**Background**

Builders of hobby robots, such as walkers and small arms, make each joint from a servo and loose brackets. They want one that arrives as a complete joint: a dual-shaft digital hobby servo with its two U-brackets, one fixed and one moving. We make small geared drives and expect to sell 30,000 of these joints a year.

**Goals**

- Travel of 270 degrees, centred on the straight position.
- 5.0 N m at stall and 500 degrees a second unloaded, both on 8.4 V.
- 1.5 N m as a lasting working torque, and 5 kg carried at the face of the moving bracket.
- Lost motion at the output of no more than 1 degree.
- A blocked arm must not burn the servo out.
- A lead at least 250 mm long that survives a 30 N tug.

**Constraints**

- The case keeps the standard 40 x 20 mm servo footprint, apart from the lead's exit.
- With the joint straight, it is at most 75 mm from bracket face to bracket face. It is at most 65 mm wide along the output axis, screws included.
- Mass with brackets: at most 110 g.
- The output has the standard 25-tooth, 5.9 mm servo spline with an M3 thread, so that other horns fit.
- Both brackets bolt to the next link with M2.5 screws on a 14 mm circle.
- Supply of 5 to 8.4 V through a standard three-pin servo plug of 2.54 mm pitch. Pulses of 500 to 2500 microseconds command the position.
- Use is indoors and dry. Splash protection and a holding brake are not asked for.
- Our finest gear hob is module 0.3, and we cannot grind bores under 3 mm.

The designer's answer:

**What the motor leaves to the gears**

The case is 20 mm wide. A 17 mm motor in a 17.3 mm pocket leaves 1.35 mm of wall on each side, so I take a coreless motor 17 mm across and 20 mm long. At 8.4 V, with 1.05 ohm in the winding and 0.11 ohm in lead and board, it draws 7.2 A and gives 24 mN m. It runs at 23,300 rpm unloaded.

I expect 0.78 of the torque to pass the train. 5.0 N m then needs a ratio of at least 5.0 / (0.024 x 0.78) = 267. The speed, 83.3 rpm, allows at most 23,300 / 83.3 = 280. I settle on 50/9 x 50/13 x 38/9 x 34/11 = 279.

Three meshes would need 6.5 : 1 each, or 59 teeth against 9. At module 0.5 that wheel is over 29 mm across, in a case 18 mm wide inside. Even at module 0.3 it would fill the whole width, and the smallest teeth would carry the full output load. So there are four meshes: module 0.3 twice, the finest we can cut, then 0.4 and 0.5 as the load grows.

Four meshes in a row take 8.85 + 9.4 + 9.4 + 11.25 = 38.9 mm, and only 29 mm lies between the output axis and the far wall. I fold the train. Gears A and C turn on one centre pin, and gear B stands over the motor. Wheel B is hat-shaped, so its bearing post reaches up inside it.

**Forces in the train**

At stall the last mesh carries 5 / 0.0085 = 588 N, or 649 N along the tooth's normal at 25 degrees. The output gear runs between two 6 x 13 x 3.5 mm ball bearings, which take 310 and 340 N from this mesh against a static rating of 440 N. An arm blocked right at the moving bracket's face adds 5 / 0.0275 / 2 = 91 N outside the upper one. With the force at the drive leg, 24.5 mm from the lower bearing and 16.2 mm between the two, that puts about 137 N more on it. It can then pass its rating for a moment, at up to 480 N, so it must become a bearing rated above that. I estimate just under 900 MPa at the roots of the last mesh, which case-hardened 16MnCr5 should bear for moments. The two fast meshes are of 42CrMo4, heat-treated before cutting. Pinions A, B and C are turned down at one end and pressed into broached holes in their wheels, so form carries the torque.

Gear C loads the centre pin with 800 N at stall. Spread over the gear's 8.1 mm, between bush mouths 12.1 mm apart, that bends the 2.5 mm pin with about 1,450 N mm, or 960 MPa. Hardened 100Cr6 yields near 2,000 MPa. A 2 mm pin would see about 1,850 MPa, with hardly any margin. A 3 mm pin would leave pinion A, 3.48 mm across its roots, with 0.24 mm of wall.

At working torque the pin's upper end presses with about 150 N. Straight on the plastic, over 2.5 x 2.3 mm, that is 26 MPa, about the lasting limit. A brass bush 6.5 mm across brings it to 10 MPa.

**Three layers and a deck**

Lifting 1.5 N m takes 2.05 A and heats the cold winding with 2.05² x 1.05 = 4.4 W, against the 5 W it may shed into a heat sink. A plastic middle would add 34 K across its thinnest wall (4.4 W through 1.35 mm and 577 mm² at 0.3 W/m K). The middle shell is therefore aluminium 6063, and heat-conducting silicone glues the motor into it. Its pocket and bay run straight through, so it is sawn from an extrusion. After that its ends are faced, and the deck's recess, a chamfer and the holes are cut.

The covers are moulded in PA6-GF30, which suits 30,000 a year and forms bearing seats, bosses and screw holes in one shot. So is the gear deck, which sits in the shell's recess. It places the motor's boss, the lower bearing, two bushes and four dowels for the front cover, so one mould sets the gear centres at that end. Crush ribs centre it and two M1.6 screws hold it.

The output gear starts as a metal injection moulding, because the standard spline is about module 0.22, finer than our hobs. Its wheel is hobbed, and its journals are ground after hardening.

**The second pivot and the fork**

A shaft right through the case would cross the room of the position sensor and board. A fixed stub on the rear cover does the job. Half of 5 kg is 25 N, on 5.3 x 2.3 mm, which is 2 MPa, so the aluminium idler horn runs directly on the plastic, without a ball bearing.

The moving bracket's web has its inner face 25.5 mm from the axis. At 135 degrees its edge passes the case's long side with 1.0 mm to spare. At 24 mm it would touch. Both centre screws lie sunk in their horns, so the bracket slides over them. The brackets are stamped and bent from soft 2 mm 7075 sheet, with an inside bend radius of 3 mm. Only then are they hardened to T6, because the hard sheet would crack in the bend.

**Sensor, board and wires**

A potentiometer with a 320 degree track sits under the deck, turned by the output gear through an acetal coupler without play. It therefore sees the output itself and not the train's backlash.

The board stands on two pegs of the deck, clamped by ledges in the rear cover. It carries the controller, an H-bridge, a fuse and a current shunt. After a second at stall it is to cut back to 2.1 A, which still gives 2.1 x 3.37 mN m x 279 x 0.78 = 1.54 N m. A thermistor disables the bridge by itself at about 85 C.

Two motor wires and three sensor wires are soldered on the board's open rear face. The sensor wires pass a notch and loop behind the board. The three-core lead leaves through a rubber grommet trapped in the end wall.

**Putting it together**

Bushes, bearing, motor and potentiometer go on the deck, and the deck into the shell. Gear A slides in sideways by 1.3 mm under the post's head, and the centre pin follows. Then come gear B, the output gear and gear C, all from the front, and the front cover on its dowels. Board, grommet and rear cover close the back. Four 32 mm screws from the front clamp all three layers. The short bracket, horns and long bracket come last.

For service the brackets and the drive horn come off first, since the fixed bracket covers two case screws and the horn holds the front cover. The gears are then open from the front. The motor is glued, so it is replaced together with the shell.

**Check against the brief**

- Travel, 270 degrees: missed while the lead can be crushed near both ends, as told below. The brackets allow it, with 1.0 mm clearance there; to be tested. There is no hard stop and the web touches just past 137 degrees, so neutral must be set within 2 degrees.
- Stall torque, 5.0 N m: 5.2 N m by calculation, to be tested. A little more friction would bring it just under 5.0, and the motor must then be stronger. By the sums below both brackets bear it, which is to be tested too.
- Speed: 23,300 / 279 gives 501 degrees a second, but the train's drag takes more than that 1 degree: missed. It needs a faster motor of the same stall torque, to be tested.
- Working torque, 1.5 N m: 4.4 W in a cold winding, and its full 5 W once the copper is 35 K warmer. The whole case, 64 cm² at about 10 W/m² K, sheds 3.8 W at 60 K above the room, so it isn't shown to last: the shell needs a metal path to a bracket, or the motor less loss. The temperature is to be tested, and so is the moving bracket's life on a long arm.
- 5 kg at the moving face: 49 N x 27.5 mm = 1.35 N m, met only while the load's centre lies within 3 mm of that face. A bulky 5 kg load exceeds the working torque, so the buyer must be asked where its centre lies.
- Lost motion: 0.36 degrees from the teeth, about 0.55 estimated with bearing play. If the horn's screw lets it slip, the spline adds 0.02 mm / 2.75 mm = 0.4 degrees, which all but reaches the limit; to be tested. The scatter of the moulded gear centres comes on top and is still to be worked out.
- Blocked arm: current limit and thermistor, to be tested. The plug's contacts are rated for about 3 A and carry 7.2 A until the cut-back; their maker must say if they bear it. That second warms the 2.8 g rotor by over 40 K, so it must be shorter from hot. After it, 2.1² x 1.05 = 4.6 W stays under the winding's 5 W only until the copper is 20 K warmer, so a lasting block needs a deeper cut.
- Lead: about 320 mm against 250, met. The tug is to be tested, because only the grommet's squeeze grips the cores.
- Footprint, 40 x 20 mm: met. Length 64 of 75 mm and width 58.4 of 65 mm over the screw heads: both met.
- Mass: 90 g budgeted; my piece-by-piece estimate is 99 g. Either meets 110 g; to be weighed.
- Spline (25 teeth, 5.9 mm, M3) and plug (2.54 mm pitch): met. The bolt circles measure 14.14 mm, which uses 0.07 of each hole's 0.1 mm play, so the webs' pitch must become 9.9 mm.
- Supply range and pulses: to be tested, with the board and its program.

After the upper bearing, the weakest pieces worked out at stall are the brackets. A long arm twists the moving web between its bolts and the drive leg: 3 x 5,000 / (20 x 2²) = 188 MPa in shear at stall, and 56 MPa at working torque. An arm blocked at the moving face puts 182 N x 64 mm = 11.6 N m on the fixed web, or 218 MPa with half of it going to each leg. 5052 sheet yields near 110 MPa in shear, so a blocked arm would bend both for good. 7075-T6 yields near 290 MPa and bears it at the same 2 mm, for less than 1 g more. More holes further out in the moving web would leave 14.6 mm of its width and bring 257 MPa, with hardly any margin, so it has only the four on the 14 mm circle. Those narrow it too, but there the next link backs it. Both brackets are still to be tested at stall. The plastic round the front leg's tapping screws, with over 200 N on one, must yet be calculated. Pinion C's bore is reamed before hardening and honed after it, since we cannot grind it. The lead lies in the moving bracket's sweep and is pushed aside. Near the ends of travel its 1.4 mm cores can be crushed in the 1.0 mm between web and case, and the board's fuse doesn't guard against a short there. No path from the end wall avoids the sweep, so before release the lead must leave by the rear face and run back over the fixed bracket. There the cores can lie flat between the screw heads, in the 3.5 mm under the moving leg. The way out is still to be worked out: only 4.6 mm of floor lies between the pivot's pad and the motor, the idler horn turns 3.0 mm off the rear face there, with its screws' points at 2.5 mm, and the fixed leg covers part of it. That exit also needs a grommet that grips the cores, and a way for them past the sensor's wires. The model doesn't have this yet: its lead leaves through the end wall.

design.py (build123d, millimetres) builds the pieces and their assembly, and ends with product, the parts list, where each made piece names the folder of its shop programs. Its other words: bodies: what moves as one, the first standing still; joins: how the copies of a body hold; joints: a tree, each at 0 in the pose drawn; couples: gears, screws, belts and cables; cables: drawn only; order: each copy with the way it comes from, and how far; show: about six seconds of the product at work; stands: false if it is held, hung or bolted down; mounted: what a wall, door or bench holds; yearly: how many are made in a year; spec: the ratings, loads, sizes and flows of such a product; drives: what moves each axis; tools: tool points with their payload. Part 1 of 2:

FILE: design.py
"""Dual-shaft digital robot servo of the 45 kg cm class, with its two U-brackets."""

import math
from collections import namedtuple

from build123d import *


# The servo's own frame: z along the output axis from the rear face, x along the case toward the lead.

# ---- Case
CASE_L, CASE_W, CASE_H = 40, 20, 40
CASE_X = -10  # middle of the case, from the output axis
CASE_R = 1.2
REAR_SEAM, FRONT_SEAM = 10.7, 28.5
EDGE_ALONG, EDGE_ACROSS = 1.3, 0.7  # bevel round both faces
DRAFT = 0.6
WALL, ROOF, FLOOR, SKIN = 1, 1.2, 1.2, 0.8
RIB_W = 1
LEAD_IN, INSIDE_R = 0.3, 0.4
SCREW_SPAN_X, SCREW_SPAN_Y = 36, 15.5
CORNERS = [(CASE_X + i * SCREW_SPAN_X / 2, j * SCREW_SPAN_Y / 2) for i in (-1, 1) for j in (-1, 1)]
LOBE_R, LOBE_BLEND = 2, 1.6  # posts round the case screws
NOTCH_DEPTH = 2  # the case screws' heads lie in notches at the front corners
PILOT_D, CLEAR_D, CORED_D = 1.6, 2.2, 2.3  # for 2 mm tapping screws
PILOT_DEPTH, BOSS_R = 4.6, 2
SHELL_WALL, SHELL_BLEND = 1.5, 0.8
PEG_D, PEG_H, PEG_PLAY = 1.6, 1.4, 0.1  # locate the rear cover on the shell; the board's pegs have this play too
PAD_D, PAD_H = 14, 1.5
PIVOT_D, PIVOT_PLAY, PIVOT_H = 5.5, 0.2, 4.7
PIVOT_PILOT_DEPTH = 5.6
DIMPLE_D, DIMPLE_PIP_D, DIMPLE_DEPTH = 2.6, 1, 0.2  # in the middle of the rear face
NOSE_D, NOSE_H, NOSE_HOLE_D = 16.4, 1, 9.6  # the drive horn's hub runs in it and shields the bearing
LEDGE_W, LEDGE_CRUSH = 1.7, 0.03  # two ledges clamp the board on the deck's posts

# ---- Gear train, 279 : 1, greased
Gear = namedtuple("Gear", "module teeth shift tip backlash angle", defaults=[20])  # tip: the blank's diameter; backlash: taken off each tooth
MOTOR_PINION, WHEEL_A = Gear(0.3, 9, 0.55, 3.55, 0.03), Gear(0.3, 50, -0.55, 15.25, 0.03)
PINION_A, WHEEL_B = Gear(0.3, 13, 0.55, 4.8, 0.02), Gear(0.3, 50, -0.72, 15.15, 0.02)  # the wheel is drawn in to the third mesh's centres
PINION_B, WHEEL_C = Gear(0.4, 9, 0.5, 4.68, 0.015, 25), Gear(0.4, 38, -0.5, 15.6, 0.035, 25)
PINION_C, OUTPUT_WHEEL = Gear(0.5, 11, 0.5, 6.88, 0.015, 25), Gear(0.5, 34, -0.5, 17.5, 0.015, 25)
SPLINE, SPLINE_ROOT_D = Gear(0.22, 25, -0.1, 5.9, 0.02, 30), 5.3  # the hobby servo standard 25T, with an M3 thread


def root_d(gear):
    return gear.module * (gear.teeth - 2.5 + 2 * gear.shift)


def centres(pinion, wheel):
    return pinion.module * (pinion.teeth + wheel.teeth) / 2


CENTRE_X = -centres(PINION_C, OUTPUT_WHEEL)
POST_X = CENTRE_X - centres(PINION_B, WHEEL_C)
MOTOR_X = CENTRE_X - centres(MOTOR_PINION, WHEEL_A)
PIN_D, JOURNAL_D, JOURNAL_L = 2.5, 2, 2.4  # the centre pin; the ends of pinion B's shaft
RUNNING_PLAY, SEAT_PLAY = 0.01, 0.005  # ground off the pin and those ends; off the output's journals
PINION_A_BORE, PINION_C_BORE = 2.52, 2.51  # they close when the wheels are pressed on
PRESS, PRESS_LIGHT, PRESS_PLASTIC = 0.02, 0.01, 0.04
EDGE_BREAK = 0.15
BUSH_L, BUSH_PROUD = 2.6, 0.3
PIN_BUSH_D, PIN_BOSS_D = 4, 6.4  # for gear B
PIN_COLLAR_D = 2.8  # only this collar of a pin bush stands proud, so that wheel C's teeth pass it
CENTRE_BUSH_D, CENTRE_BOSS_D = 6.5, 9.5
BEARING_BORE, BEARING_OD, BEARING_W = 6, 13, 3.5  # 686, open
INNER_RING_D, OUTER_RING_BORE, RING_RELIEF = 8, 11.2, 0.3
HOUSING_D = 15.6

# ---- Deck
DECK_LOW, DECK_TOP = 21.5, 23.8
DECK_PLAY, DECK_RIB_R, DECK_CRUSH, DECK_RIBS_X = 0.15, 0.6, 0.03, (-22, 2)  # crush ribs centre it in the shell
DECK_HOLES, DECK_THREAD_L, DECK_DRILL_L = [(-11.8, -6.1), (-11.8, 6.1)], 3.7, 4.4  # two screws hold it down
DECK_SEAT_D, DECK_SEAT_Z = 3.5, 22.4  # their heads lie sunk under wheel A
CHEEK_FROM, CHEEK_TO, CHEEK_Y, CHEEK_TOP = -19.5, -5, 7, 28.3  # side walls that carry the front cover's dowels
DOWELS = [(x, y) for x in (-17.2, -6.45) for y in (-8, 8)]
DOWEL_D, DOWEL_TOP, DOWEL_BOSS_D = 1.5, 31, 3.4
WINDOW_TOP, POST_D, POST_SHOULDER, POST_HEAD_D, POST_TOP = 25.9, 8.4, 26.7, 5.8, 29  # the post carries gear B over the motor pinion
GEAR_GAP, GEAR_A_SLIDE = 0.2, 1.3  # gear A slides in under the post's head
LOWER_BEARING_Z, UPPER_BEARING_Z = DECK_TOP - BEARING_W, CASE_H - BEARING_W

# ---- Heights of the gears
END_PLAY, SHAFT_END_PLAY = 0.1, 0.15  # at each face of gears A and C; at each shoulder of gear B and the output
WHEEL_GAP = 0.55  # between gears that overlap: 0.2 is left when both float toward each other
UPPER_BUSH_Z = UPPER_BEARING_Z - BUSH_PROUD
POST_BUSH_Z = POST_TOP + BUSH_PROUD - BUSH_L
CENTRE_PIN_L = UPPER_BUSH_Z + BUSH_L - END_PLAY - DECK_LOW
MOTOR_PINION_Z, MOTOR_PINION_L = 23.6, 2
GEAR_A_Z, WHEEL_A_W = DECK_LOW + BUSH_L + END_PLAY, 1
WHEEL_B_Z, WHEEL_B_W = GEAR_A_Z + WHEEL_A_W + WHEEL_GAP, 1.7
PINION_C_Z = WHEEL_B_Z + WHEEL_B_W + WHEEL_GAP
PINION_A_L = PINION_C_Z - END_PLAY - GEAR_A_Z
PINION_C_L = UPPER_BUSH_Z - END_PLAY - PINION_C_Z
PINION_B_Z = POST_BUSH_Z + BUSH_L + SHAFT_END_PLAY
PINION_B_L = UPPER_BUSH_Z - SHAFT_END_PLAY - PINION_B_Z
HAT_D, HAT_BORE, HAT_CROWN = 10.5, 8.9, 1.5
HAT_TOP = PINION_B_Z + HAT_CROWN
WHEEL_C_W = 2.6
WHEEL_C_Z = PINION_C_Z + PINION_C_L - WHEEL_C_W
Stub = namedtuple("Stub", "d pilot")  # a pinion's teeth, turned down to key it into its wheel
STUB_A, STUB_B, STUB_C = Stub(4.2, 3.7), Stub(3.9, 3.3), Stub(6.2, 5.1)
OUTPUT_WHEEL_W, OUTPUT_WEB, OUTPUT_RIM_BORE, OUTPUT_NECK_D, OUTPUT_CORE_D = 5, 1.8, 12.5, 6.6, 2.3
SPLINE_Z, SPLINE_TOP = CASE_H, 43.9
CENTRE_THREAD, CENTRE_PITCH, CENTRE_THREAD_L, CENTRE_DRILL_L = 3, 0.5, 6.5, 8
SOCKET_D, SOCKET_W, SOCKET_DEPTH = 4.2, 3.8, 3.5  # takes the coupler between two flats

# ---- Motor, potentiometer, coupler and board
MOTOR_D, MOTOR_L, GLUE_T = 17, 20, 0.15  # heat-conducting glue fills the gap between can and shell
MOTOR_BOSS_D, MOTOR_BOSS_H = 6, 1
MOTOR_SHAFT_D, MOTOR_SHAFT_FLAT = 1.5, 0.6
UNIT_PLAY = 0.02  # between the fixed and the turning part of a bought unit
MOTOR_CAN, MOTOR_FRONT, MOTOR_BACK, MAGNET_D, COIL_W, AIR_GAP = 1.3, 3.6, 2.2, 11.8, 0.7, 0.3
MOTOR_HOLES = [(0, -6), (0, 6)]
MOTOR_THREAD, MOTOR_PITCH, MOTOR_THREAD_L, MOTOR_CLEAR_D = 1.6, 0.35, 3.3, 1.8
CAP_FLAT_X, CAP_FLAT_H, MOTOR_TAGS_Y = 6, 1.8, (-1.5, 1.5)  # the tags stand on a flat of the brush cap
TAG_W, TAG_T, TAG_L = 1, 0.3, 1.5
POT_W, POT_H, POT_TOP = 9, 5, 19
POT_HOLES, POT_EAR_T, POT_BOSS_D = [(-6.4, 0), (6.4, 0)], 1, 3.6
POT_EAR_Z = POT_TOP - POT_H + POT_EAR_T
POT_BUSH_D, POT_BUSH_H, POT_BUSH_PLAY = 4.2, 0.9, 0.05
POT_SHAFT_D, POT_SHAFT_FLAT = 2, 0.5
POT_TAGS_X, POT_TAG_L, POT_TAG_DOWN = (-2.6, -1.1, 0.4), 0.8, 3
COUPLER_D, COUPLER_L = SOCKET_D + PRESS_PLASTIC, 3
COUPLER_Z = LOWER_BEARING_Z + SOCKET_DEPTH - COUPLER_L  # on the socket's floor, clear of the shoulder on the potentiometer's shaft
COUPLER_GRIP = 0.08  # tight on the flats inside and outside: play here would make the servo hunt
COUPLER_RELIEF, CRUSH_RIB_R, CRUSH_RIB_SPAN, CRUSH_RIB_ANGLES = 0.2, 0.2, 1.1, (200, 270, 340)
BOARD_T, BOARD_GAP, BOARD_R, BOARD_TO = 1, 0.3, 0.6, 7.2  # it keeps this gap to the shell's metal all round
BOARD_Z = REAR_SEAM - BOARD_T
BOARD_PEGS, BOARD_PEG_D, BOARD_POST_D = [(-5.5, -6.3), (3, 6.3)], 1.5, 2.8
WIRE_NOTCH_W, WIRE_NOTCH_Y = 4.8, -7  # lets the potentiometer's wires past
LEAD_PADS, LEAD_HOLE_D = [(3.8, -2.2), (3.8, 0), (3.8, 2.2)], 1  # ground, supply, pulse
MOTOR_PADS, MOTOR_HOLE_D = [(-8.2, y) for y in MOTOR_TAGS_Y], 0.9
POT_PADS, POT_HOLE_D = [(x, 7) for x in POT_TAGS_X], 0.6

# ---- Lead
WIRE_D, MOTOR_WIRE_D, POT_WIRE_D = 1.4, 1.2, 0.7
LEAD_Z = BOARD_Z - WIRE_D / 2
POT_LOOP_Z, POT_LOOP_R = 4.5, 3  # slack in the potentiometer's wires
GROMMET_T, GROMMET_L = 2 * (REAR_SEAM - LEAD_Z), 5
GROMMET_ROOT_W, GROMMET_TIP_W, GROMMET_TIP_T = 7.2, 6, 3
GROMMET_NOTCH_W, GROMMET_FLANGE_W, GROMMET_FLANGE_T = 6, 9, 1.5
GROMMET_SQUEEZE = 0.3  # of the neck in its notch, and on the lead, as its strain relief
PLUG_L, PLUG_W, PLUG_T, PLUG_PITCH = 14, 7.9, 2.7, 2.54  # JR servo plug

# ---- Horns and brackets
HORN_D, HORN_T, HORN_HUB_D = 20, 2.5, 9
HORN_SPAN = 51  # over both horns
HORN_OUT = (HORN_SPAN - CASE_H) / 2
HORN_PCD, HORN_THREAD, HORN_PITCH = 14, 2.5, 0.45
DRIVE_HORN_H, SPLINE_PILOT_D, CENTRE_CLEAR_D = 5.2, 5.4, 3.2
SPLINE_TIP_PLAY, SPLINE_MOUTH_D, CENTRE_RECESS = 0.06, 6.5, 0.9
DRIVE_HORN_FLOOR = CASE_H + HORN_OUT - SPLINE_TOP
CHIP_GROOVE_D, CHIP_GROOVE_W = 6.1, 0.5  # the broach runs out in it
IDLER_PLAY, HEAD_RECESS_D = 0.3, 6.5  # both centre screws lie sunk, so that the long bracket slides over them
IDLER_HORN_H = HORN_OUT - PAD_H - IDLER_PLAY
IDLER_RECESS = HORN_OUT - PIVOT_H + IDLER_PLAY
SHEET, BRACKET_W = 2, 20
BEND_R = 3  # the sheet is bent soft and hardened afterwards
LEG_HOLE_D, WEB_HOLE_D, BOLT_HOLE_D = 8, 5.5, 2.7
WEB_PITCH = 10  # puts the four holes on a 14 mm circle; more of them further out would weaken the moving web
FIXED_WEB_X, FIXED_LEG_END, LEG_CORNER_R = -34.5, -10, 2
FIXED_LEG_X = FIXED_LEG_END - BRACKET_W / 2
MID_HOLES = [(x + SCREW_SPAN_Y, y) for x, y in CORNERS[:2]]
REAR_HOLES = CORNERS[:2] + MID_HOLES
FRONT_ANGLES = (90, 180, 270)  # the front leg's screws round its large hole
FRONT_HOLES = [(FIXED_LEG_X + HORN_PCD / 2 * math.cos(math.radians(a)), HORN_PCD / 2 * math.sin(math.radians(a))) for a in FRONT_ANGLES]
MOVING_WEB_X, SPARE_ANGLE = 25.5, 45
HORN_ANGLES = (0, 90, 180, 270)

# ---- Screws: thread, length, head across, head high
Screw = namedtuple("Screw", "d length head high")
TAPPING_SCREW, TAPPING_PITCH = Screw(2, 6, 3.4, 1.3), 0.6
CASE_SCREW = Screw(2, 32, 3.4, 1.3)
HORN_SCREW = Screw(HORN_THREAD, 5, 4.5, 1.7)  # takes the horn's whole thread; its point shows on the inner face
IDLER_SCREW = Screw(2, 5, 6.2, 0.6)
CENTRE_SCREW = Screw(CENTRE_THREAD, 6, 6, 0.8)
MOTOR_SCREW = Screw(MOTOR_THREAD, 5, 3.2, 1.3)
DECK_SCREW = MOTOR_SCREW._replace(length=4)
SENSOR_SCREW = TAPPING_SCREW._replace(length=5)

# ---- Motion
POSE, TRAVEL = 19, 270

UP = (Align.CENTER, Align.CENTER, Align.MIN)
DOWN = (Align.CENTER, Align.CENTER, Align.MAX)


# ---------------------------------------------------------------- Shared sketches

def polar(radius, angle):
    return radius * math.cos(angle), radius * math.sin(angle)


def level(z):
    return Plane.XY.offset(z)


def teeth_sketch(gear, root=None):
    """Involute teeth, the first one on +x; root may cut them short."""
    pitch_r, pressure = gear.module * gear.teeth / 2, math.radians(gear.angle)
    base_r, tip_r, root_r = pitch_r * math.cos(pressure), gear.tip / 2, (root or root_d(gear)) / 2
    thickness = gear.module * (math.pi / 2 + 2 * gear.shift * math.tan(pressure)) - gear.backlash

    def half(radius):
        slope = math.acos(min(base_r / radius, 1))
        return thickness / (2 * pitch_r) + math.tan(pressure) - pressure - math.tan(slope) + slope

    gap_r = root_r if root else root_r + gear.module / 4  # where the rounded root begins
    foot_r, step = max(base_r, gap_r), 2 * math.pi / gear.teeth
    radii = [foot_r + (tip_r - foot_r) * (k / 4) ** 1.5 for k in range(5)]
    with BuildLine() as tooth:
        for side in (-1, 1):
            Spline([polar(r, side * half(r)) for r in radii])
            if foot_r > gap_r:
                Line(polar(gap_r, side * half(gap_r)), polar(foot_r, side * half(foot_r)))
        ThreePointArc([polar(tip_r, side * half(tip_r)) for side in (-1, 0, 1)])
        ThreePointArc(polar(gap_r, half(gap_r)), polar(root_r, step / 2), polar(gap_r, step - half(gap_r)))
    with BuildSketch() as teeth:
        add(Face(Wire([turn * edge for turn in PolarLocations(0, gear.teeth).locations for edge in tooth.edges()])))
    return teeth.sketch


def keyed_hole(pinion, stub):
    """The broached hole of a wheel, tight on its pinion's stub."""
    return teeth_sketch(pinion._replace(tip=stub.d - PRESS, backlash=pinion.backlash + PRESS / 2), stub.pilot)


def spline_hole():
    """The drive horn's 25T socket, with room for the scatter of a sintered spline."""
    return teeth_sketch(SPLINE._replace(tip=SPLINE.tip + SPLINE_TIP_PLAY, backlash=0), SPLINE_PILOT_D)


def flatted_sketch(d, flat, tight=0.0):
    """A shaft's end with its flat so far from the axis, or the hole that is so much tighter."""
    with BuildSketch() as flatted:
        Circle((d - tight) / 2)
        with Locations((0, flat - tight / 2)):
            Rectangle(2 * d, d, align=(Align.CENTER, Align.MIN), mode=Mode.SUBTRACT)
    return flatted.sketch


def two_flats_sketch(d, across):
    with BuildSketch() as flats:
        Circle(d / 2)
        Rectangle(2 * d, across, mode=Mode.INTERSECT)
    return flats.sketch


def motor_pinion_hole():
    return flatted_sketch(MOTOR_SHAFT_D, MOTOR_SHAFT_FLAT, PRESS_LIGHT)


def half_section(points):
    """Half a turned piece's section, from (diameter, z) corners."""
    with BuildSketch(Plane.XZ) as section:
        with BuildLine():
            Polyline([(d / 2, z) for d, z in points], close=True)
        make_face()
    return section.sketch


def case_sketch():
    with BuildSketch() as outline:
        with Locations((CASE_X, 0)):
            RectangleRounded(CASE_L, CASE_W, CASE_R)
    return outline.sketch


def room_sketch(inset=0.0):
    """The inside of the case, clear of the four screw posts."""
    with BuildSketch() as room:
        with Locations((CASE_X, 0)):
            Rectangle(CASE_L - 2 * (WALL + inset), CASE_W - 2 * (WALL + inset))
        with Locations(*CORNERS):
            Circle(LOBE_R + inset, mode=Mode.SUBTRACT)
        fillet(room.vertices(), LOBE_BLEND - inset)
    return room.sketch


def wall_boss_sketch(x, y, toward, radius=BOSS_R):
    """A boss that runs on into the wall beside it."""
    with BuildSketch() as boss:
        SlotCenterPoint(Vector(x, y) + Vector(*polar(radius, math.radians(toward))), (x, y), 2 * radius)
    return boss.sketch


def bay_sketch(inset=0.0):
    """The shell's room for the potentiometer and the board."""
    with BuildSketch() as bay:
        add(room_sketch(SHELL_WALL - WALL + inset))
        with Locations((CASE_X + inset, 0)):
            Rectangle(CASE_L, CASE_W, align=(Align.MAX, Align.CENTER), mode=Mode.SUBTRACT)
        fillet(bay.vertices().group_by(Axis.X)[0], SHELL_BLEND)
    return bay.sketch


def bearing_seat(mouth_z, floor_z):
    """Half the section of a seat that grips a bearing's outer ring, with a lead-in at its mouth."""
    seat_d, way = BEARING_OD - PRESS_PLASTIC, math.copysign(LEAD_IN, floor_z - mouth_z)
    return half_section([(0, mouth_z), (seat_d + LEAD_IN, mouth_z), (seat_d, mouth_z + way), (seat_d, floor_z), (0, floor_z)])


def pillar(x, y, d, root_z, end_z):
    """A round boss with draft, d across at its root."""
    with BuildPart() as boss:
        with BuildSketch(level(root_z)):
            with Locations((x, y)):
                Circle(d / 2)
        extrude(amount=end_z - root_z, taper=DRAFT)
    return boss.part


def cover_blank(height):
    """A cover's outside, standing on its seam, with draft and a bevelled face."""
    with BuildPart() as blank:
        extrude(case_sketch(), height, taper=DRAFT)
        face = blank.faces().sort_by(Axis.Z)[-1]
        chamfer(face.edges(), EDGE_ACROSS, EDGE_ALONG, reference=face)
    return blank.part


# ---------------------------------------------------------------- Case

def make_front_cover():
    roof_z, bulkhead_x = CASE_H - ROOF, DOWELS[-1][0]
    with BuildPart() as dowel_bosses:
        for x, y in DOWELS:
            boss = level(FRONT_SEAM) * wall_boss_sketch(x, y, math.copysign(90, y), DOWEL_BOSS_D / 2)
            extrude(boss, CASE_H - FRONT_SEAM, taper=-DRAFT)
        for x, wheel in ((0, OUTPUT_WHEEL), (CENTRE_X, WHEEL_C)):
            add(pillar(x, 0, wheel.tip + 2.5 * GEAR_GAP, FRONT_SEAM, CASE_H), mode=Mode.SUBTRACT)
    with BuildPart() as gear_room:
        extrude(level(FRONT_SEAM) * room_sketch(), roof_z - FRONT_SEAM, taper=DRAFT)
        fillet(gear_room.edges().group_by(Axis.Z)[-1], INSIDE_R)
        with Locations(*[(x, y, roof_z) for x, y in CORNERS]):  # pads under the notches
            Cylinder(LOBE_R + WALL, NOTCH_DEPTH + WALL - ROOF, align=DOWN, mode=Mode.SUBTRACT)
        with BuildSketch(level(UPPER_BEARING_Z)):  # one frame carries the bearing and both bushes, and ties them to the walls
            with Locations((bulkhead_x, 0)):
                Rectangle(CASE_L, CASE_W, align=(Align.MIN, Align.CENTER))
            for x, d in ((0, HOUSING_D), (CENTRE_X, CENTRE_BOSS_D), (POST_X, PIN_BOSS_D)):
                with Locations((x, 0)):
                    Circle(d / 2)
            with Locations((CENTRE_X, 0), (POST_X, 0)):
                Rectangle(RIB_W, CASE_W)
            Rectangle(-POST_X, RIB_W, align=(Align.MAX, Align.CENTER))
        extrude(amount=BEARING_W, mode=Mode.SUBTRACT)
        for (x, y), toward in zip(FRONT_HOLES, FRONT_ANGLES):
            boss = level(CASE_H - PILOT_DEPTH - SKIN) * wall_boss_sketch(x, y, toward)
            extrude(boss, PILOT_DEPTH, taper=-DRAFT, mode=Mode.SUBTRACT)
        add(dowel_bosses.part, mode=Mode.SUBTRACT)
    with BuildPart() as cover:
        with Locations((0, 0, FRONT_SEAM)):
            add(cover_blank(CASE_H - FRONT_SEAM))
        with Locations((0, 0, CASE_H)):
            Cone(NOSE_D / 2, NOSE_D / 2 - NOSE_H, NOSE_H, align=UP)
        add(gear_room.part, mode=Mode.SUBTRACT)
        with BuildSketch(level(CASE_H)):  # corner notches
            with Locations((CASE_X, 0)):
                with GridLocations(SCREW_SPAN_X + 2 * LOBE_R, SCREW_SPAN_Y + 2 * LOBE_R, 2, 2):
                    RectangleRounded(4 * LOBE_R, 4 * LOBE_R, LOBE_R)
        extrude(amount=-NOTCH_DEPTH, mode=Mode.SUBTRACT)
        revolve(bearing_seat(UPPER_BEARING_Z, CASE_H), Axis.Z, mode=Mode.SUBTRACT)
        with Locations((0, 0, CASE_H)):
            Cylinder(NOSE_HOLE_D / 2, NOSE_H, align=UP, mode=Mode.SUBTRACT)
        for x, d in ((CENTRE_X, CENTRE_BUSH_D), (POST_X, PIN_BUSH_D)):
            with Locations((x, 0, UPPER_BUSH_Z)):
                Cylinder((d - PRESS_PLASTIC) / 2, BUSH_L, align=UP, mode=Mode.SUBTRACT)
        for x, y in DOWELS:  # their holes run on, to core out the bosses
            with Locations((x, y, FRONT_SEAM)):
                Cylinder((DOWEL_D - PRESS) / 2, DOWEL_TOP - FRONT_SEAM, align=UP, mode=Mode.SUBTRACT)
            add(pillar(x, y, DOWEL_D - PRESS, DOWEL_TOP, roof_z), mode=Mode.SUBTRACT)
        with BuildSketch(level(FRONT_SEAM)):
            with Locations(*CORNERS):
                Circle(CORED_D / 2)
        extrude(amount=CASE_H - FRONT_SEAM, taper=DRAFT, mode=Mode.SUBTRACT)
        with Locations(*[(x, y, CASE_H) for x, y in FRONT_HOLES]):
            Cylinder(PILOT_D / 2, PILOT_DEPTH, align=DOWN, mode=Mode.SUBTRACT)
    return cover.part


def make_rear_cover():
    with BuildPart() as room:
        extrude(level(REAR_SEAM) * room_sketch(), FLOOR - REAR_SEAM, taper=DRAFT)
        fillet(room.edges().group_by(Axis.Z)[0], INSIDE_R)
        for x, y in MID_HOLES:
            boss = level(REAR_SEAM) * wall_boss_sketch(x, y, math.copysign(90, y))
            extrude(boss, -REAR_SEAM, taper=-DRAFT, mode=Mode.SUBTRACT)
        with BuildSketch(level(BOARD_Z + LEDGE_CRUSH)):  # ledges behind the board's bare margin
            with Locations(*[(x, math.copysign(CASE_W / 2 - WALL, y)) for x, y in BOARD_PEGS]):
                Rectangle(RIB_W, 2 * LEDGE_W)
        extrude(amount=-BOARD_Z, taper=-DRAFT, mode=Mode.SUBTRACT)
        with BuildSketch(level(FLOOR)):  # cores out the pivot's pad
            Circle(PAD_D / 2 - FLOOR)
            Circle(PIVOT_D / 2, mode=Mode.SUBTRACT)
        extrude(amount=-PAD_H)
        with Locations((0, 0, FLOOR)):  # closes the idler screw's hole
            Cylinder(PIVOT_D / 2, PIVOT_PILOT_DEPTH - PIVOT_H + SKIN - FLOOR, align=UP, mode=Mode.SUBTRACT)
    with BuildPart() as cover:
        with Locations(Location((0, 0, REAR_SEAM), (180, 0, 0))):
            add(cover_blank(REAR_SEAM))
        pivot_d = PIVOT_D - PIVOT_PLAY
        revolve(half_section([
            (0, 0), (PAD_D, 0), (PAD_D, LEAD_IN - PAD_H), (PAD_D - 2 * LEAD_IN, -PAD_H), (pivot_d, -PAD_H),
            (pivot_d, LEAD_IN - PIVOT_H), (pivot_d - 2 * LEAD_IN, -PIVOT_H), (0, -PIVOT_H)]), Axis.Z)
        add(room.part, mode=Mode.SUBTRACT)
        with BuildSketch(Plane(origin=(CASE_X + CASE_L / 2, 0, REAR_SEAM), x_dir=(0, 1, 0), z_dir=(1, 0, 0))):  # the grommet's notch, flared
            Rectangle(GROMMET_NOTCH_W, GROMMET_T, align=(Align.CENTER, Align.MAX))
            Trapezoid(GROMMET_NOTCH_W + 3 * LEAD_IN, WALL, 60, rotation=180, align=(Align.CENTER, Align.MIN))
        extrude(amount=-1.5 * WALL, mode=Mode.SUBTRACT)
        with Locations(*[(x, y, REAR_SEAM) for x, y in MID_HOLES]):
            Cylinder((PEG_D - PEG_PLAY) / 2, PEG_H, align=UP)
        chamfer(cover.edges().group_by(Axis.Z)[-1], LEAD_IN)
        with BuildSketch(level(REAR_SEAM / 2)) as waist:  # case screws enter from one end, bracket screws from the other
            with Locations(*CORNERS):
                Circle(PILOT_D / 2)
        for way in (1, -1):
            extrude(waist.sketch, way * REAR_SEAM / 2, taper=-DRAFT, mode=Mode.SUBTRACT)
        with BuildSketch(level(REAR_SEAM - FLOOR)):  # deep, to core out their bosses
            with Locations(*MID_HOLES):
                Circle(PILOT_D / 2 - REAR_SEAM / 2 * math.tan(math.radians(DRAFT)))
        extrude(amount=FLOOR - REAR_SEAM, taper=-DRAFT, mode=Mode.SUBTRACT)
        with Locations((0, 0, -PIVOT_H)):
            Cylinder(PILOT_D / 2, PIVOT_PILOT_DEPTH, align=UP, mode=Mode.SUBTRACT)
        with Locations((CASE_X, 0)):
            Cylinder(DIMPLE_D / 2, DIMPLE_DEPTH, align=UP, mode=Mode.SUBTRACT)
            Cylinder(DIMPLE_PIP_D / 2, DIMPLE_DEPTH, align=UP)
    return cover.part


def shell_profile():
    """The extrusion: a pocket for the motor and the bay."""
    with BuildSketch() as profile:
        add(case_sketch())
        add(bay_sketch(), mode=Mode.SUBTRACT)
        with Locations((MOTOR_X, 0)):
            Circle(MOTOR_D / 2 + GLUE_T, mode=Mode.SUBTRACT)
    return profile.sketch


def make_middle_shell():
    with BuildPart() as shell:
        extrude(level(REAR_SEAM) * shell_profile(), FRONT_SEAM - REAR_SEAM, dir=(0, 0, 1))
        extrude(level(DECK_LOW) * room_sketch(), FRONT_SEAM - DECK_LOW, mode=Mode.SUBTRACT)  # the deck's recess
        chamfer(shell.faces().sort_by(Axis.Z)[-1].inner_wires()[0].edges(), EDGE_BREAK)
        with Locations(*[(x, y, FRONT_SEAM) for x, y in CORNERS]):
            Hole(CLEAR_D / 2)
        with Locations(*[(x, y, DECK_LOW) for x, y in DECK_HOLES]):
            Cylinder(MOTOR_THREAD / 2, DECK_THREAD_L, align=DOWN, mode=Mode.SUBTRACT)
            Cylinder((MOTOR_THREAD - MOTOR_PITCH) / 2, DECK_DRILL_L, align=DOWN, mode=Mode.SUBTRACT)
        with Locations(*[(x, y, REAR_SEAM) for x, y in MID_HOLES]):
            Cylinder(PEG_D / 2, PEG_H + LEAD_IN, align=UP, mode=Mode.SUBTRACT)
    return shell.part


def deck_ribs():
    """Where the crush ribs stand: on the long sides, and against the four screw posts."""
    back = DECK_RIB_R - DECK_CRUSH
    sides = [(x, side * (CASE_W / 2 - WALL - back)) for x in DECK_RIBS_X for side in (-1, 1)]
    step = (LOBE_R + back) * math.cos(math.radians(45))
    return sides + [(x - math.copysign(step, x), y - math.copysign(step, y)) for x, y in CORNERS]


def peg(d, length):
    """A moulded peg with a lead-in, standing on z = 0."""
    with BuildPart() as pin:
        Cylinder(d / 2, length, align=UP)
        chamfer(pin.edges().group_by(Axis.Z)[-1], LEAD_IN)
    return pin.part


def make_gear_deck():
    wheel_a_r = WHEEL_A.tip / 2 + GEAR_GAP
    with BuildPart() as post:
        add(pillar(POST_X, 0, POST_D, DECK_TOP, POST_SHOULDER))
        with Locations((CENTRE_X, 0, DECK_TOP)):
            Cylinder(wheel_a_r, POST_SHOULDER - DECK_TOP, align=UP, mode=Mode.SUBTRACT)
        add(pillar(POST_X, 0, POST_HEAD_D, WINDOW_TOP, POST_TOP))
    with BuildSketch(level(DECK_TOP)) as cheeks:
        with Locations(((CHEEK_FROM + CHEEK_TO) / 2, 0)):
            Rectangle(CHEEK_TO - CHEEK_FROM, CASE_W - 2 * (WALL + DECK_PLAY))
            Rectangle(CASE_L, 2 * CHEEK_Y, mode=Mode.SUBTRACT)
        with Locations((CENTRE_X + GEAR_A_SLIDE / 2, 0)):
            SlotCenterToCenter(GEAR_A_SLIDE, 2 * wheel_a_r, mode=Mode.SUBTRACT)
        for x, wheel in ((0, OUTPUT_WHEEL), (POST_X, WHEEL_B)):
            with Locations((x, 0)):
                Circle(wheel.tip / 2 + GEAR_GAP, mode=Mode.SUBTRACT)
    with BuildPart() as deck:
        extrude(level(DECK_TOP) * room_sketch(DECK_PLAY), DECK_LOW - DECK_TOP)
        chamfer(deck.edges().group_by(Axis.Z)[0], LEAD_IN)
        with Locations(*[Location((x, y, DECK_TOP), (180, 0, 0)) for x, y in deck_ribs()]):
            add(peg(2 * DECK_RIB_R, DECK_TOP - DECK_LOW - LEAD_IN))
        add(post.part)
        extrude(cheeks.sketch, CHEEK_TOP - DECK_TOP, taper=DRAFT)
        with Locations(*[(x, y, CHEEK_TOP) for x, y in DOWELS]):
            add(peg(DOWEL_D, DOWEL_TOP - CHEEK_TOP))
        add(pillar(0, 0, HOUSING_D, DECK_LOW, POT_TOP))
        for x, y in POT_HOLES:
            add(pillar(x, y, POT_BOSS_D, DECK_LOW, POT_EAR_Z))
        for x, y in BOARD_PEGS:
            add(pillar(x, y, BOARD_POST_D, DECK_LOW, REAR_SEAM))
        with Locations(*[Location((x, y, REAR_SEAM), (180, 0, 0)) for x, y in BOARD_PEGS]):
            add(peg(BOARD_PEG_D - PEG_PLAY, BOARD_T + 2 * LEAD_IN))
        revolve(bearing_seat(DECK_TOP, LOWER_BEARING_Z), Axis.Z, mode=Mode.SUBTRACT)
        with Locations((0, 0, LOWER_BEARING_Z)):
            Cylinder(OUTER_RING_BORE / 2, RING_RELIEF, align=DOWN, mode=Mode.SUBTRACT)
            Hole((POT_BUSH_D + POT_BUSH_PLAY) / 2)
        with Locations(*[(x, y, POT_EAR_Z) for x, y in POT_HOLES]):
            Cylinder(PILOT_D / 2, PILOT_DEPTH, align=UP, mode=Mode.SUBTRACT)
        with Locations((MOTOR_X, 0, DECK_LOW)):  # the motor's boss is tight in it, and that sets the first mesh's centres
            Cylinder((MOTOR_BOSS_D - PRESS) / 2, WINDOW_TOP - DECK_LOW, align=UP, mode=Mode.SUBTRACT)
            Cone(MOTOR_BOSS_D / 2 + EDGE_BREAK, MOTOR_BOSS_D / 2 - EDGE_BREAK, LEAD_IN, align=UP, mode=Mode.SUBTRACT)
            with Locations(*MOTOR_HOLES):
                Hole(MOTOR_CLEAR_D / 2)
        with Locations(*[(x, y, DECK_TOP) for x, y in DECK_HOLES]):
            CounterBoreHole(MOTOR_CLEAR_D / 2, DECK_SEAT_D / 2, DECK_TOP - DECK_SEAT_Z, DECK_TOP - DECK_LOW)
        for x, d, z in ((CENTRE_X, CENTRE_BUSH_D, DECK_LOW), (POST_X, PIN_BUSH_D, POST_BUSH_Z)):
            with Locations((x, 0, z)):
                Cylinder((d - PRESS_PLASTIC) / 2, BUSH_L, align=UP, mode=Mode.SUBTRACT)
    return deck.part


def lead_slot_sketch():
    with BuildSketch() as slot:
        SlotOverall(3 * WIRE_D - GROMMET_SQUEEZE, WIRE_D - GROMMET_SQUEEZE)
    return slot.sketch


def make_grommet():
    """Origin: on the case's end face, in the middle of the lead, which runs along x."""
    with BuildPart() as grommet:
        with BuildSketch(Plane.YZ):
            RectangleRounded(GROMMET_ROOT_W, GROMMET_T, LEAD_IN)
        with BuildSketch(Plane.YZ.offset(GROMMET_L)):
            RectangleRounded(GROMMET_TIP_W, GROMMET_TIP_T, 2 * LEAD_IN)
        loft()
        with BuildSketch(Plane.YZ):
            Rectangle(GROMMET_NOTCH_W + GROMMET_SQUEEZE, GROMMET_T)
        extrude(amount=-WALL - END_PLAY)
        with BuildSketch(Plane.YZ.offset(-WALL - END_PLAY)):  # the flange bears beside the notch and behind its floor
            with Locations((0, GROMMET_T / 2)):
                Rectangle(GROMMET_FLANGE_W, GROMMET_T + GROMMET_FLANGE_T, align=(Align.CENTER, Align.MAX))
        extrude(amount=-GROMMET_FLANGE_T)
        with BuildSketch(Plane.YZ.offset(-SHELL_WALL - END_PLAY)):  # and its lip behind the shell's wall
            Rectangle(GROMMET_ROOT_W, GROMMET_T + 2 * GROMMET_FLANGE_T)
        extrude(amount=SHELL_WALL - WALL - GROMMET_FLANGE_T)
        extrude(Plane.YZ * lead_slot_sketch(), GROMMET_L, both=True, mode=Mode.SUBTRACT)
    return grommet.part


# ---------------------------------------------------------------- Gear train

def make_motor_pinion():
    with BuildPart() as pinion:
        extrude(teeth_sketch(MOTOR_PINION), MOTOR_PINION_L)
        extrude(motor_pinion_hole(), MOTOR_PINION_L, mode=Mode.SUBTRACT)
    return pinion.part


def stub_teeth(gear, stub, stub_l, length):
    """A pinion's teeth, with the stub at z = 0."""
    with BuildPart() as pinion:
        extrude(teeth_sketch(gear), length)
        revolve(half_section([
            (stub.d - 2 * EDGE_BREAK, 0), (stub.d, EDGE_BREAK), (stub.d, stub_l), (2 * stub.d, stub_l), (2 * stub.d, 0)]), Axis.Z, mode=Mode.SUBTRACT)
    return pinion.part


def make_pinion_a():
    with BuildPart() as pinion:
        add(stub_teeth(PINION_A, STUB_A, WHEEL_A_W, PINION_A_L))
        Hole(PINION_A_BORE / 2)
    return pinion.part


def make_pinion_b():  # cut on its shaft
    with BuildPart() as pinion:
        with Locations((0, 0, -JOURNAL_L)):
            Cylinder((JOURNAL_D - RUNNING_PLAY) / 2, PINION_B_L + 2 * JOURNAL_L, align=UP)
        chamfer(pinion.edges().filter_by(GeomType.CIRCLE), LEAD_IN)
        add(stub_teeth(PINION_B, STUB_B, HAT_CROWN, PINION_B_L))
    return pinion.part


def make_pinion_c():
    with BuildPart() as pinion:
        add(stub_teeth(PINION_C, STUB_C, WHEEL_C_W, PINION_C_L))
        Hole(PINION_C_BORE / 2)
    return pinion.part


def make_wheel_a():
    with BuildPart() as wheel:
        extrude(teeth_sketch(WHEEL_A), WHEEL_A_W)
        extrude(keyed_hole(PINION_A, STUB_A), WHEEL_A_W, mode=Mode.SUBTRACT)
    return wheel.part


def make_wheel_b():  # hat-shaped, to stand over the deck's post
    height = HAT_TOP - WHEEL_B_Z
    with BuildPart() as wheel:
        extrude(teeth_sketch(WHEEL_B), WHEEL_B_W)
        Cylinder(HAT_D / 2, height, align=UP)
        chamfer(wheel.edges().group_by(Axis.Z)[-1], LEAD_IN)
        Cylinder(HAT_BORE / 2, height - HAT_CROWN, align=UP, mode=Mode.SUBTRACT)
        extrude(keyed_hole(PINION_B, STUB_B), height, mode=Mode.SUBTRACT)
    return wheel.part


def make_wheel_c():
    with BuildPart() as wheel:
        extrude(teeth_sketch(WHEEL_C), WHEEL_C_W)
        extrude(keyed_hole(PINION_C, STUB_C), WHEEL_C_W, mode=Mode.SUBTRACT)
    return wheel.part


def spline_stem(length):
    """The 25T spline, with a lead-in at its end."""
    size = SPLINE.tip
    with BuildPart() as stem:
        extrude(teeth_sketch(SPLINE, root=SPLINE_ROOT_D), length)
        revolve(half_section([(size - 2 * LEAD_IN, length), (size + 2 * LEAD_IN, length), (size + 2 * LEAD_IN, length - 2 * LEAD_IN)]), Axis.Z, mode=Mode.SUBTRACT)
    return stem.part


def wheel_hollows():
    """Both faces of the output wheel are cored down to a web; z is counted as in the output gear."""
    low, depth = PINION_C_Z - LOWER_BEARING_Z, (OUTPUT_WHEEL_W - OUTPUT_WEB) / 2
    with BuildPart() as hollows:
        for face, floor in ((low, low + depth), (low + OUTPUT_WHEEL_W, low + OUTPUT_WHEEL_W - depth)):
            with BuildSketch(Plane.XZ) as section:
                add(half_section([(OUTPUT_NECK_D, face), (OUTPUT_RIM_BORE, face), (OUTPUT_RIM_BORE - LEAD_IN, floor), (OUTPUT_NECK_D + LEAD_IN, floor)]).rotate(Axis.X, -90))
                fillet(section.vertices().filter_by_position(Axis.Y, floor - 0.1, floor + 0.1), INSIDE_R)
            revolve(axis=Axis.Z)
    return hollows.part


def make_output_gear():
    """Origin: the shaft's lower end, level with the lower bearing."""
    wheel_z, spline_z, top = (z - LOWER_BEARING_Z for z in (PINION_C_Z, SPLINE_Z, SPLINE_TOP))
    low_shoulder, high_shoulder = BEARING_W + SHAFT_END_PLAY, spline_z - BEARING_W - SHAFT_END_PLAY
    journal_d = BEARING_BORE - SEAT_PLAY
    with BuildPart() as gear:
        revolve(half_section([
            (0, 0), (journal_d - 2 * LEAD_IN, 0), (journal_d, LEAD_IN), (journal_d, low_shoulder), (OUTPUT_NECK_D, low_shoulder),
            (OUTPUT_NECK_D, high_shoulder), (journal_d, high_shoulder), (journal_d, spline_z), (0, spline_z)]), Axis.Z)
        extrude(level(wheel_z) * teeth_sketch(OUTPUT_WHEEL), OUTPUT_WHEEL_W)
        add(wheel_hollows(), mode=Mode.SUBTRACT)
        with Locations((0, 0, spline_z)):
            add(spline_stem(top - spline_z))
        extrude(two_flats_sketch(SOCKET_D, SOCKET_W), SOCKET_DEPTH, mode=Mode.SUBTRACT)
        with Locations((0, 0, top)):
            Cylinder(CENTRE_THREAD / 2, CENTRE_THREAD_L, align=DOWN, mode=Mode.SUBTRACT)
            Cylinder((CENTRE_THREAD - CENTRE_PITCH) / 2, CENTRE_DRILL_L, align=DOWN, mode=Mode.SUBTRACT)
            Hole(OUTPUT_CORE_D / 2)
    return gear.part


def make_centre_pin():
    with BuildPart() as pin:
        Cylinder((PIN_D - RUNNING_PLAY) / 2, CENTRE_PIN_L, align=UP)
        chamfer(pin.edges().filter_by(GeomType.CIRCLE), LEAD_IN)
    return pin.part


def bush(d, bore):
    # The knurl that holds it in the plastic is drawn smooth
    with BuildPart() as sleeve:
        Cylinder(d / 2, BUSH_L, align=UP)
        chamfer(sleeve.edges().filter_by(GeomType.CIRCLE).sort_by(Axis.Z)[0], EDGE_BREAK)
        Hole(bore / 2)
    return sleeve.part


def make_centre_bush():  # the pin is a push fit in it
    return bush(CENTRE_BUSH_D, PIN_D - RUNNING_PLAY)


def make_pin_bush():
    with BuildPart() as sleeve:
        add(bush(PIN_BUSH_D, JOURNAL_D))
        with BuildSketch(level(BUSH_L)):
            Circle(PIN_BUSH_D)
            Circle(PIN_COLLAR_D / 2, mode=Mode.SUBTRACT)
        extrude(amount=-BUSH_PROUD, mode=Mode.SUBTRACT)
    return sleeve.part


def make_coupler():
    with BuildPart() as coupler:
        extrude(two_flats_sketch(COUPLER_D, SOCKET_W + COUPLER_GRIP), COUPLER_L)
        chamfer(coupler.edges().group_by(Axis.Z)[-1], EDGE_BREAK)
        with BuildSketch():  # only crush ribs grip the shaft, so that the wall isn't stretched
            add(flatted_sketch(POT_SHAFT_D, POT_SHAFT_FLAT, -COUPLER_RELIEF))
            stand_off = CRUSH_RIB_R - COUPLER_GRIP / 2
            with Locations(*[(side * CRUSH_RIB_SPAN / 2, POT_SHAFT_FLAT + stand_off) for side in (-1, 1)],
                           *[polar(POT_SHAFT_D / 2 + stand_off, math.radians(a)) for a in CRUSH_RIB_ANGLES]):
                Circle(CRUSH_RIB_R, mode=Mode.SUBTRACT)
        extrude(amount=COUPLER_L, mode=Mode.SUBTRACT)
    return coupler.part


def board_sketch():
    with BuildSketch() as outline:
        add(bay_sketch(BOARD_GAP))
        with Locations((BOARD_TO, 0)):
            Rectangle(CASE_L, CASE_W, align=(Align.MIN, Align.CENTER), mode=Mode.SUBTRACT)
        with Locations((POT_TAGS_X[1], WIRE_NOTCH_Y)):
            RectangleRounded(WIRE_NOTCH_W, WIRE_NOTCH_W, BOARD_R, align=(Align.CENTER, Align.MAX), mode=Mode.SUBTRACT)
    return outline.sketch


def make_control_board():
    with BuildPart() as board:
        extrude(board_sketch(), BOARD_T, dir=(0, 0, 1))
        for pads, d in ((LEAD_PADS, LEAD_HOLE_D), (MOTOR_PADS, MOTOR_HOLE_D), (POT_PADS, POT_HOLE_D), (BOARD_PEGS, BOARD_PEG_D)):
            with Locations(*pads):
                Hole(d / 2)
    return board.part


# ---------------------------------------------------------------- Horns and brackets

def horn_blank(height):
    """Disc and hub with the four tapped holes; the face that takes the bracket is z = 0."""
    with BuildPart() as horn:
        Cylinder(HORN_D / 2, HORN_T, align=UP)
        chamfer(horn.edges().filter_by(GeomType.CIRCLE), EDGE_BREAK)
        Cylinder(HORN_HUB_D / 2, height, align=UP)
        chamfer(horn.edges().group_by(Axis.Z)[-1], LEAD_IN)
        with PolarLocations(HORN_PCD / 2, len(HORN_ANGLES)):
            Hole(HORN_THREAD / 2)
    return horn.part


def make_drive_horn():
    with BuildPart() as horn:
        add(horn_blank(DRIVE_HORN_H))
        extrude(level(DRIVE_HORN_FLOOR) * spline_hole(), DRIVE_HORN_H, mode=Mode.SUBTRACT)
        with Locations((0, 0, DRIVE_HORN_FLOOR)):
            Cylinder(CHIP_GROOVE_D / 2, CHIP_GROOVE_W, align=UP, mode=Mode.SUBTRACT)
        with Locations((0, 0, DRIVE_HORN_H)):
            CounterSinkHole(CENTRE_CLEAR_D / 2, SPLINE_MOUTH_D / 2, counter_sink_angle=90)
        Cylinder(HEAD_RECESS_D / 2, CENTRE_RECESS, align=UP, mode=Mode.SUBTRACT)
    return horn.part


def make_idler_horn():
    with BuildPart() as horn:
        add(horn_blank(IDLER_HORN_H))
        with Locations((0, 0, IDLER_HORN_H)):
            CounterSinkHole(PIVOT_D / 2, PIVOT_D / 2 + LEAD_IN, counter_sink_angle=90)
        Cylinder(HEAD_RECESS_D / 2, IDLER_RECESS, align=UP, mode=Mode.SUBTRACT)
    return horn.part


def channel(web_x, end_x, span):
    """A bent U about z = 0: its web's inner face at web_x, its legs reaching to end_x."""
    way = math.copysign(1, web_x - end_x)
    with BuildPart() as bent:
        with BuildSketch(Plane.XZ) as section:
            for grow, mode in ((SHEET, Mode.ADD), (0, Mode.SUBTRACT)):
                with Locations((end_x, 0)):
                    RectangleRounded(2 * (abs(web_x - end_x) + grow), span + 2 * grow, BEND_R + grow, mode=mode)
            split(bisect_by=Plane((end_x, 0, 0), z_dir=(way, 0, 0)))
        extrude(amount=BRACKET_W / 2, both=True)
    return bent.part


def web_holes_sketch():
    """The holes that take the next link."""
    with BuildSketch() as holes:
        Circle(WEB_HOLE_D / 2)
        with GridLocations(WEB_PITCH, WEB_PITCH, 2, 2):
            Circle(BOLT_HOLE_D / 2)
    return holes.sketch


def make_short_bracket():
    """Origin: on the output axis, midway between the legs."""
    with BuildPart() as bracket:
        add(channel(FIXED_WEB_X, FIXED_LEG_END, CASE_H))
        fillet(bracket.edges().filter_by(Axis.Z).group_by(Axis.X)[-1].group_by(Axis.Z)[0], LEG_CORNER_R)
        with BuildSketch():  # rounds the front leg's end
            with Locations((FIXED_LEG_X, 0)):
                Rectangle(BRACKET_W, 2 * BRACKET_W, align=(Align.MIN, Align.CENTER))
                Circle(BRACKET_W / 2, mode=Mode.SUBTRACT)
        extrude(amount=CASE_H, mode=Mode.SUBTRACT)
        with Locations((FIXED_LEG_X, 0)):
            Hole(LEG_HOLE_D / 2)
        for holes, way in ((FRONT_HOLES, 1), (REAR_HOLES, -1)):
            with BuildSketch():
                with Locations(*holes):
                    Circle(CLEAR_D / 2)
            extrude(amount=way * CASE_H, mode=Mode.SUBTRACT)
        extrude(Plane.YZ.offset(FIXED_WEB_X) * web_holes_sketch(), -SHEET, mode=Mode.SUBTRACT)
    return bracket.part


def make_long_bracket():
    """Origin: on the output axis, midway between the legs."""
    with BuildPart() as bracket:
        add(channel(MOVING_WEB_X, -BRACKET_W / 2, HORN_SPAN))
        with BuildSketch():  # rounds the legs' ends
            Rectangle(BRACKET_W, 2 * BRACKET_W, align=(Align.MAX, Align.CENTER))
            Circle(BRACKET_W / 2, mode=Mode.SUBTRACT)
        extrude(amount=HORN_SPAN, both=True, mode=Mode.SUBTRACT)
        Hole(LEG_HOLE_D / 2)
        with Locations(*[polar(HORN_PCD / 2, math.radians(a)) for a in (*HORN_ANGLES, SPARE_ANGLE, -SPARE_ANGLE)]):
            Hole(BOLT_HOLE_D / 2)
        extrude(Plane.YZ.offset(MOVING_WEB_X) * web_holes_sketch(), SHEET, mode=Mode.SUBTRACT)
    return bracket.part

# ---------------------------------------------------------------- Bought parts

def make_motor_stator():
    """Can, inner magnet and brush cap; the front face is z = 0."""
    bore, inner_d, back = MOTOR_SHAFT_D + UNIT_PLAY, MOTOR_D - 2 * MOTOR_CAN, MOTOR_BACK - MOTOR_L
    magnet_end = back + COIL_W + 2 * AIR_GAP
    with BuildPart() as stator:
        revolve(half_section([
            (bore, MOTOR_BOSS_H), (MOTOR_BOSS_D, MOTOR_BOSS_H), (MOTOR_BOSS_D, 0), (MOTOR_D - 2 * LEAD_IN, 0), (MOTOR_D, -LEAD_IN),
            (MOTOR_D, LEAD_IN - MOTOR_L), (MOTOR_D - 2 * LEAD_IN, -MOTOR_L), (0, -MOTOR_L), (0, back), (inner_d, back),
            (inner_d, -MOTOR_FRONT), (MAGNET_D, -MOTOR_FRONT), (MAGNET_D, magnet_end), (bore, magnet_end)]), Axis.Z)
        with Locations(*MOTOR_HOLES):
            Cylinder(MOTOR_THREAD / 2, MOTOR_THREAD_L, align=DOWN, mode=Mode.SUBTRACT)
        with Locations((CAP_FLAT_X, 0, -MOTOR_L)):
            Box(MOTOR_D, MOTOR_D, CAP_FLAT_H, align=(Align.MIN, Align.CENTER, Align.MIN), mode=Mode.SUBTRACT)
        with Locations(*[(CAP_FLAT_X + TAG_L / 2, y, CAP_FLAT_H / 2 - MOTOR_L) for y in MOTOR_TAGS_Y]):
            Box(TAG_L, TAG_W, TAG_T)
    return stator.part


def make_motor_rotor():
    """Ironless cup winding on a shaft with a flat for the pinion."""
    low, top = MOTOR_BACK - MOTOR_L + AIR_GAP, MOTOR_PINION_Z + MOTOR_PINION_L - DECK_LOW
    cup_bore, cup_end = MAGNET_D + 2 * AIR_GAP, -MOTOR_FRONT - AIR_GAP
    with BuildPart() as rotor:
        revolve(half_section([
            (0, top), (MOTOR_SHAFT_D - 2 * EDGE_BREAK, top), (MOTOR_SHAFT_D, top - EDGE_BREAK), (MOTOR_SHAFT_D, low + COIL_W),
            (cup_bore, low + COIL_W), (cup_bore, cup_end), (cup_bore + 2 * COIL_W, cup_end), (cup_bore + 2 * COIL_W, low), (0, low)]), Axis.Z)
        with Locations((0, MOTOR_SHAFT_FLAT, top)):
            Box(MOTOR_SHAFT_D, MOTOR_SHAFT_D, MOTOR_PINION_L, align=(Align.CENTER, Align.MIN, Align.MAX), mode=Mode.SUBTRACT)
    return rotor.part


def make_potentiometer():
    """The front face is z = 0; the ears are level with the back."""
    with BuildPart() as pot:
        Box(POT_W, POT_W, POT_H, align=DOWN)
        with BuildSketch(level(-POT_H)):
            SlotCenterPoint((0, 0), POT_HOLES[1], POT_BOSS_D)
        extrude(amount=POT_EAR_T)
        Cylinder(POT_BUSH_D / 2, POT_BUSH_H, align=UP)
        with Locations(*[(x, -(POT_W + POT_TAG_L) / 2, -POT_TAG_DOWN) for x in POT_TAGS_X]):
            Box(TAG_W, POT_TAG_L, TAG_T)
        with Locations(*POT_HOLES):
            Hole(CLEAR_D / 2)
        with Locations((0, 0, POT_EAR_T - POT_H)):
            Cylinder((POT_SHAFT_D + UNIT_PLAY) / 2, POT_H + POT_BUSH_H, align=UP, mode=Mode.SUBTRACT)
    return pot.part


def make_potentiometer_shaft():
    with BuildPart() as shaft:
        with Locations((0, 0, POT_EAR_T - POT_H)):
            Cylinder(POT_SHAFT_D / 2, LOWER_BEARING_Z + COUPLER_L - POT_EAR_Z, align=UP)
        with Locations((0, POT_SHAFT_FLAT, LOWER_BEARING_Z - POT_TOP)):
            Box(POT_SHAFT_D, POT_SHAFT_D, COUPLER_L, align=(Align.CENTER, Align.MIN, Align.MIN), mode=Mode.SUBTRACT)
    return shaft.part


def make_inner_ring():
    with BuildPart() as ring:
        Cylinder(INNER_RING_D / 2, BEARING_W, align=UP)
        Hole(BEARING_BORE / 2)
    return ring.part


def make_outer_ring():
    # Its balls and cage are drawn as one with it
    low, high = RING_RELIEF, BEARING_W - RING_RELIEF
    with BuildPart() as ring:
        revolve(half_section([
            (BEARING_OD, 0), (BEARING_OD, BEARING_W), (OUTER_RING_BORE, BEARING_W), (OUTER_RING_BORE, high),
            (INNER_RING_D + UNIT_PLAY, high), (INNER_RING_D + UNIT_PLAY, low), (OUTER_RING_BORE, low), (OUTER_RING_BORE, 0)]), Axis.Z)
    return ring.part


def make_plug():
    """The wires enter at x = 0; two bevels key it."""
    # Its three crimped contacts are drawn as one with the housing
    with BuildPart() as plug:
        Box(PLUG_L, PLUG_W, PLUG_T, align=(Align.MIN, Align.CENTER, Align.MIN))
        chamfer(plug.edges().filter_by(Axis.X).group_by(Axis.Z)[-1], 2 * LEAD_IN)
        with Locations((PLUG_L, 0, PLUG_T / 2)):
            with GridLocations(0, PLUG_PITCH, 1, 3):
                Box(PLUG_L, 1, 1, mode=Mode.SUBTRACT)
    return plug.part


def pan_screw(size):
    """A cross-recessed pan head screw; it bears on z = 0."""
    point, arm, depth = size.d / 8, 0.55 * size.d, 0.75 * size.high
    with BuildPart() as screw:
        Cylinder(size.head / 2, size.high, align=UP)
        fillet(screw.edges().group_by(Axis.Z)[-1], 0.6 * size.high)
        Cylinder(size.d / 2, size.length, align=DOWN)
        chamfer(screw.edges().group_by(Axis.Z)[0], point)
        for plane in (Plane.XZ, Plane.YZ):
            with BuildSketch(plane):
                Polygon((-arm, size.high), (-arm / 3, size.high - depth), (arm / 3, size.high - depth), (arm, size.high), align=None)
            extrude(amount=point, both=True, mode=Mode.SUBTRACT)
    return screw.part


def make_case_screw():
    return pan_screw(CASE_SCREW)


def make_tapping_screw():
    return pan_screw(TAPPING_SCREW)


def make_horn_screw():
    return pan_screw(HORN_SCREW)


def make_idler_screw():
    return pan_screw(IDLER_SCREW)


def make_centre_screw():
    return pan_screw(CENTRE_SCREW)


def make_motor_screw():
    return pan_screw(MOTOR_SCREW)


def make_deck_screw():
    return pan_screw(DECK_SCREW)


def make_sensor_screw():
    return pan_screw(SENSOR_SCREW)


# ---------------------------------------------------------------- Places

SERVO = Location((0, -CASE_H / 2, CASE_W / 2), (-90, 0, 0))  # it lies on its side, the rear face toward -y


def place(x=0.0, y=0.0, z=0.0, turn=0.0, flip=False):
    """A place in the servo's frame."""
    return SERVO * Location((x, y, z), (0, 0, turn)) * Location((0, 0, 0), (180 * flip, 0, 0))


def meshed(turn, gear, mate, toward):
    """How a gear stands that meshes with one at this turn, and lies in that direction from it."""
    return toward + 180 - 180 / mate.teeth - (turn - toward) * gear.teeth / mate.teeth


OUTPUT_TURN = -POSE
C_TURN = meshed(OUTPUT_TURN, OUTPUT_WHEEL, PINION_C, 180)
B_TURN = meshed(C_TURN, WHEEL_C, PINION_B, 180)
A_TURN = meshed(B_TURN, WHEEL_B, PINION_A, 0)
MOTOR_TURN = meshed(A_TURN, WHEEL_A, MOTOR_PINION, 180)
HORN_HOLES = [polar(HORN_PCD / 2, math.radians(a + OUTPUT_TURN)) for a in HORN_ANGLES]

# The lead is 320 long: it droops under the moving web, and the rest lies coiled on edge
LEAD_DROOP = [((21, -11.6, 9.2), (1, -0.2, -0.28)), ((28, -14.3, 6.4), (1, -0.5, -0.3)), ((36, -18.5, 4.6), (1, -0.5, -0.2)), ((47, -23.5, 2.8), (1, -0.42, -0.1))]
COIL_CENTRE, COIL_R, COIL_PITCH, COIL_START, COIL_STEPS = (66, -52), 22, 3, 70, 16
PLUG_AT = Location((66, -56, 0), (0, 0, 160))

if __name__ == "__main__":
    centre_bush, pin_bush, tapping_screw, horn_screw = make_centre_bush(), make_pin_bush(), make_tapping_screw(), make_horn_screw()
    case_screw, motor_screw, deck_screw, sensor_screw = make_case_screw(), make_motor_screw(), make_deck_screw(), make_sensor_screw()
    inner_ring, outer_ring = make_inner_ring(), make_outer_ring()
    assembly = Compound(children=[
        place() * make_middle_shell(),  # Middle shell-1
        place() * make_front_cover(),  # Front cover-1
        place() * make_rear_cover(),  # Rear cover-1
        place() * make_gear_deck(),  # Gear deck-1
        *[place(x, y, DECK_SEAT_Z) * deck_screw for x, y in DECK_HOLES],  # Deck screw
        *[place(x, y, CASE_H - NOTCH_DEPTH) * case_screw for x, y in CORNERS],  # Case screw
        place(MOTOR_X, 0, DECK_LOW) * make_motor_stator(),  # Motor stator-1
        place(MOTOR_X, 0, DECK_LOW, MOTOR_TURN) * make_motor_rotor(),  # Motor rotor-1
        *[place(MOTOR_X + x, y, DECK_TOP) * motor_screw for x, y in MOTOR_HOLES],  # Motor screw
        place(MOTOR_X, 0, MOTOR_PINION_Z, MOTOR_TURN) * make_motor_pinion(),  # Motor pinion-1
        place(CENTRE_X, 0, DECK_LOW) * centre_bush,  # Centre bush-1
        place(CENTRE_X, 0, UPPER_BUSH_Z + BUSH_L, flip=True) * centre_bush,  # Centre bush-2
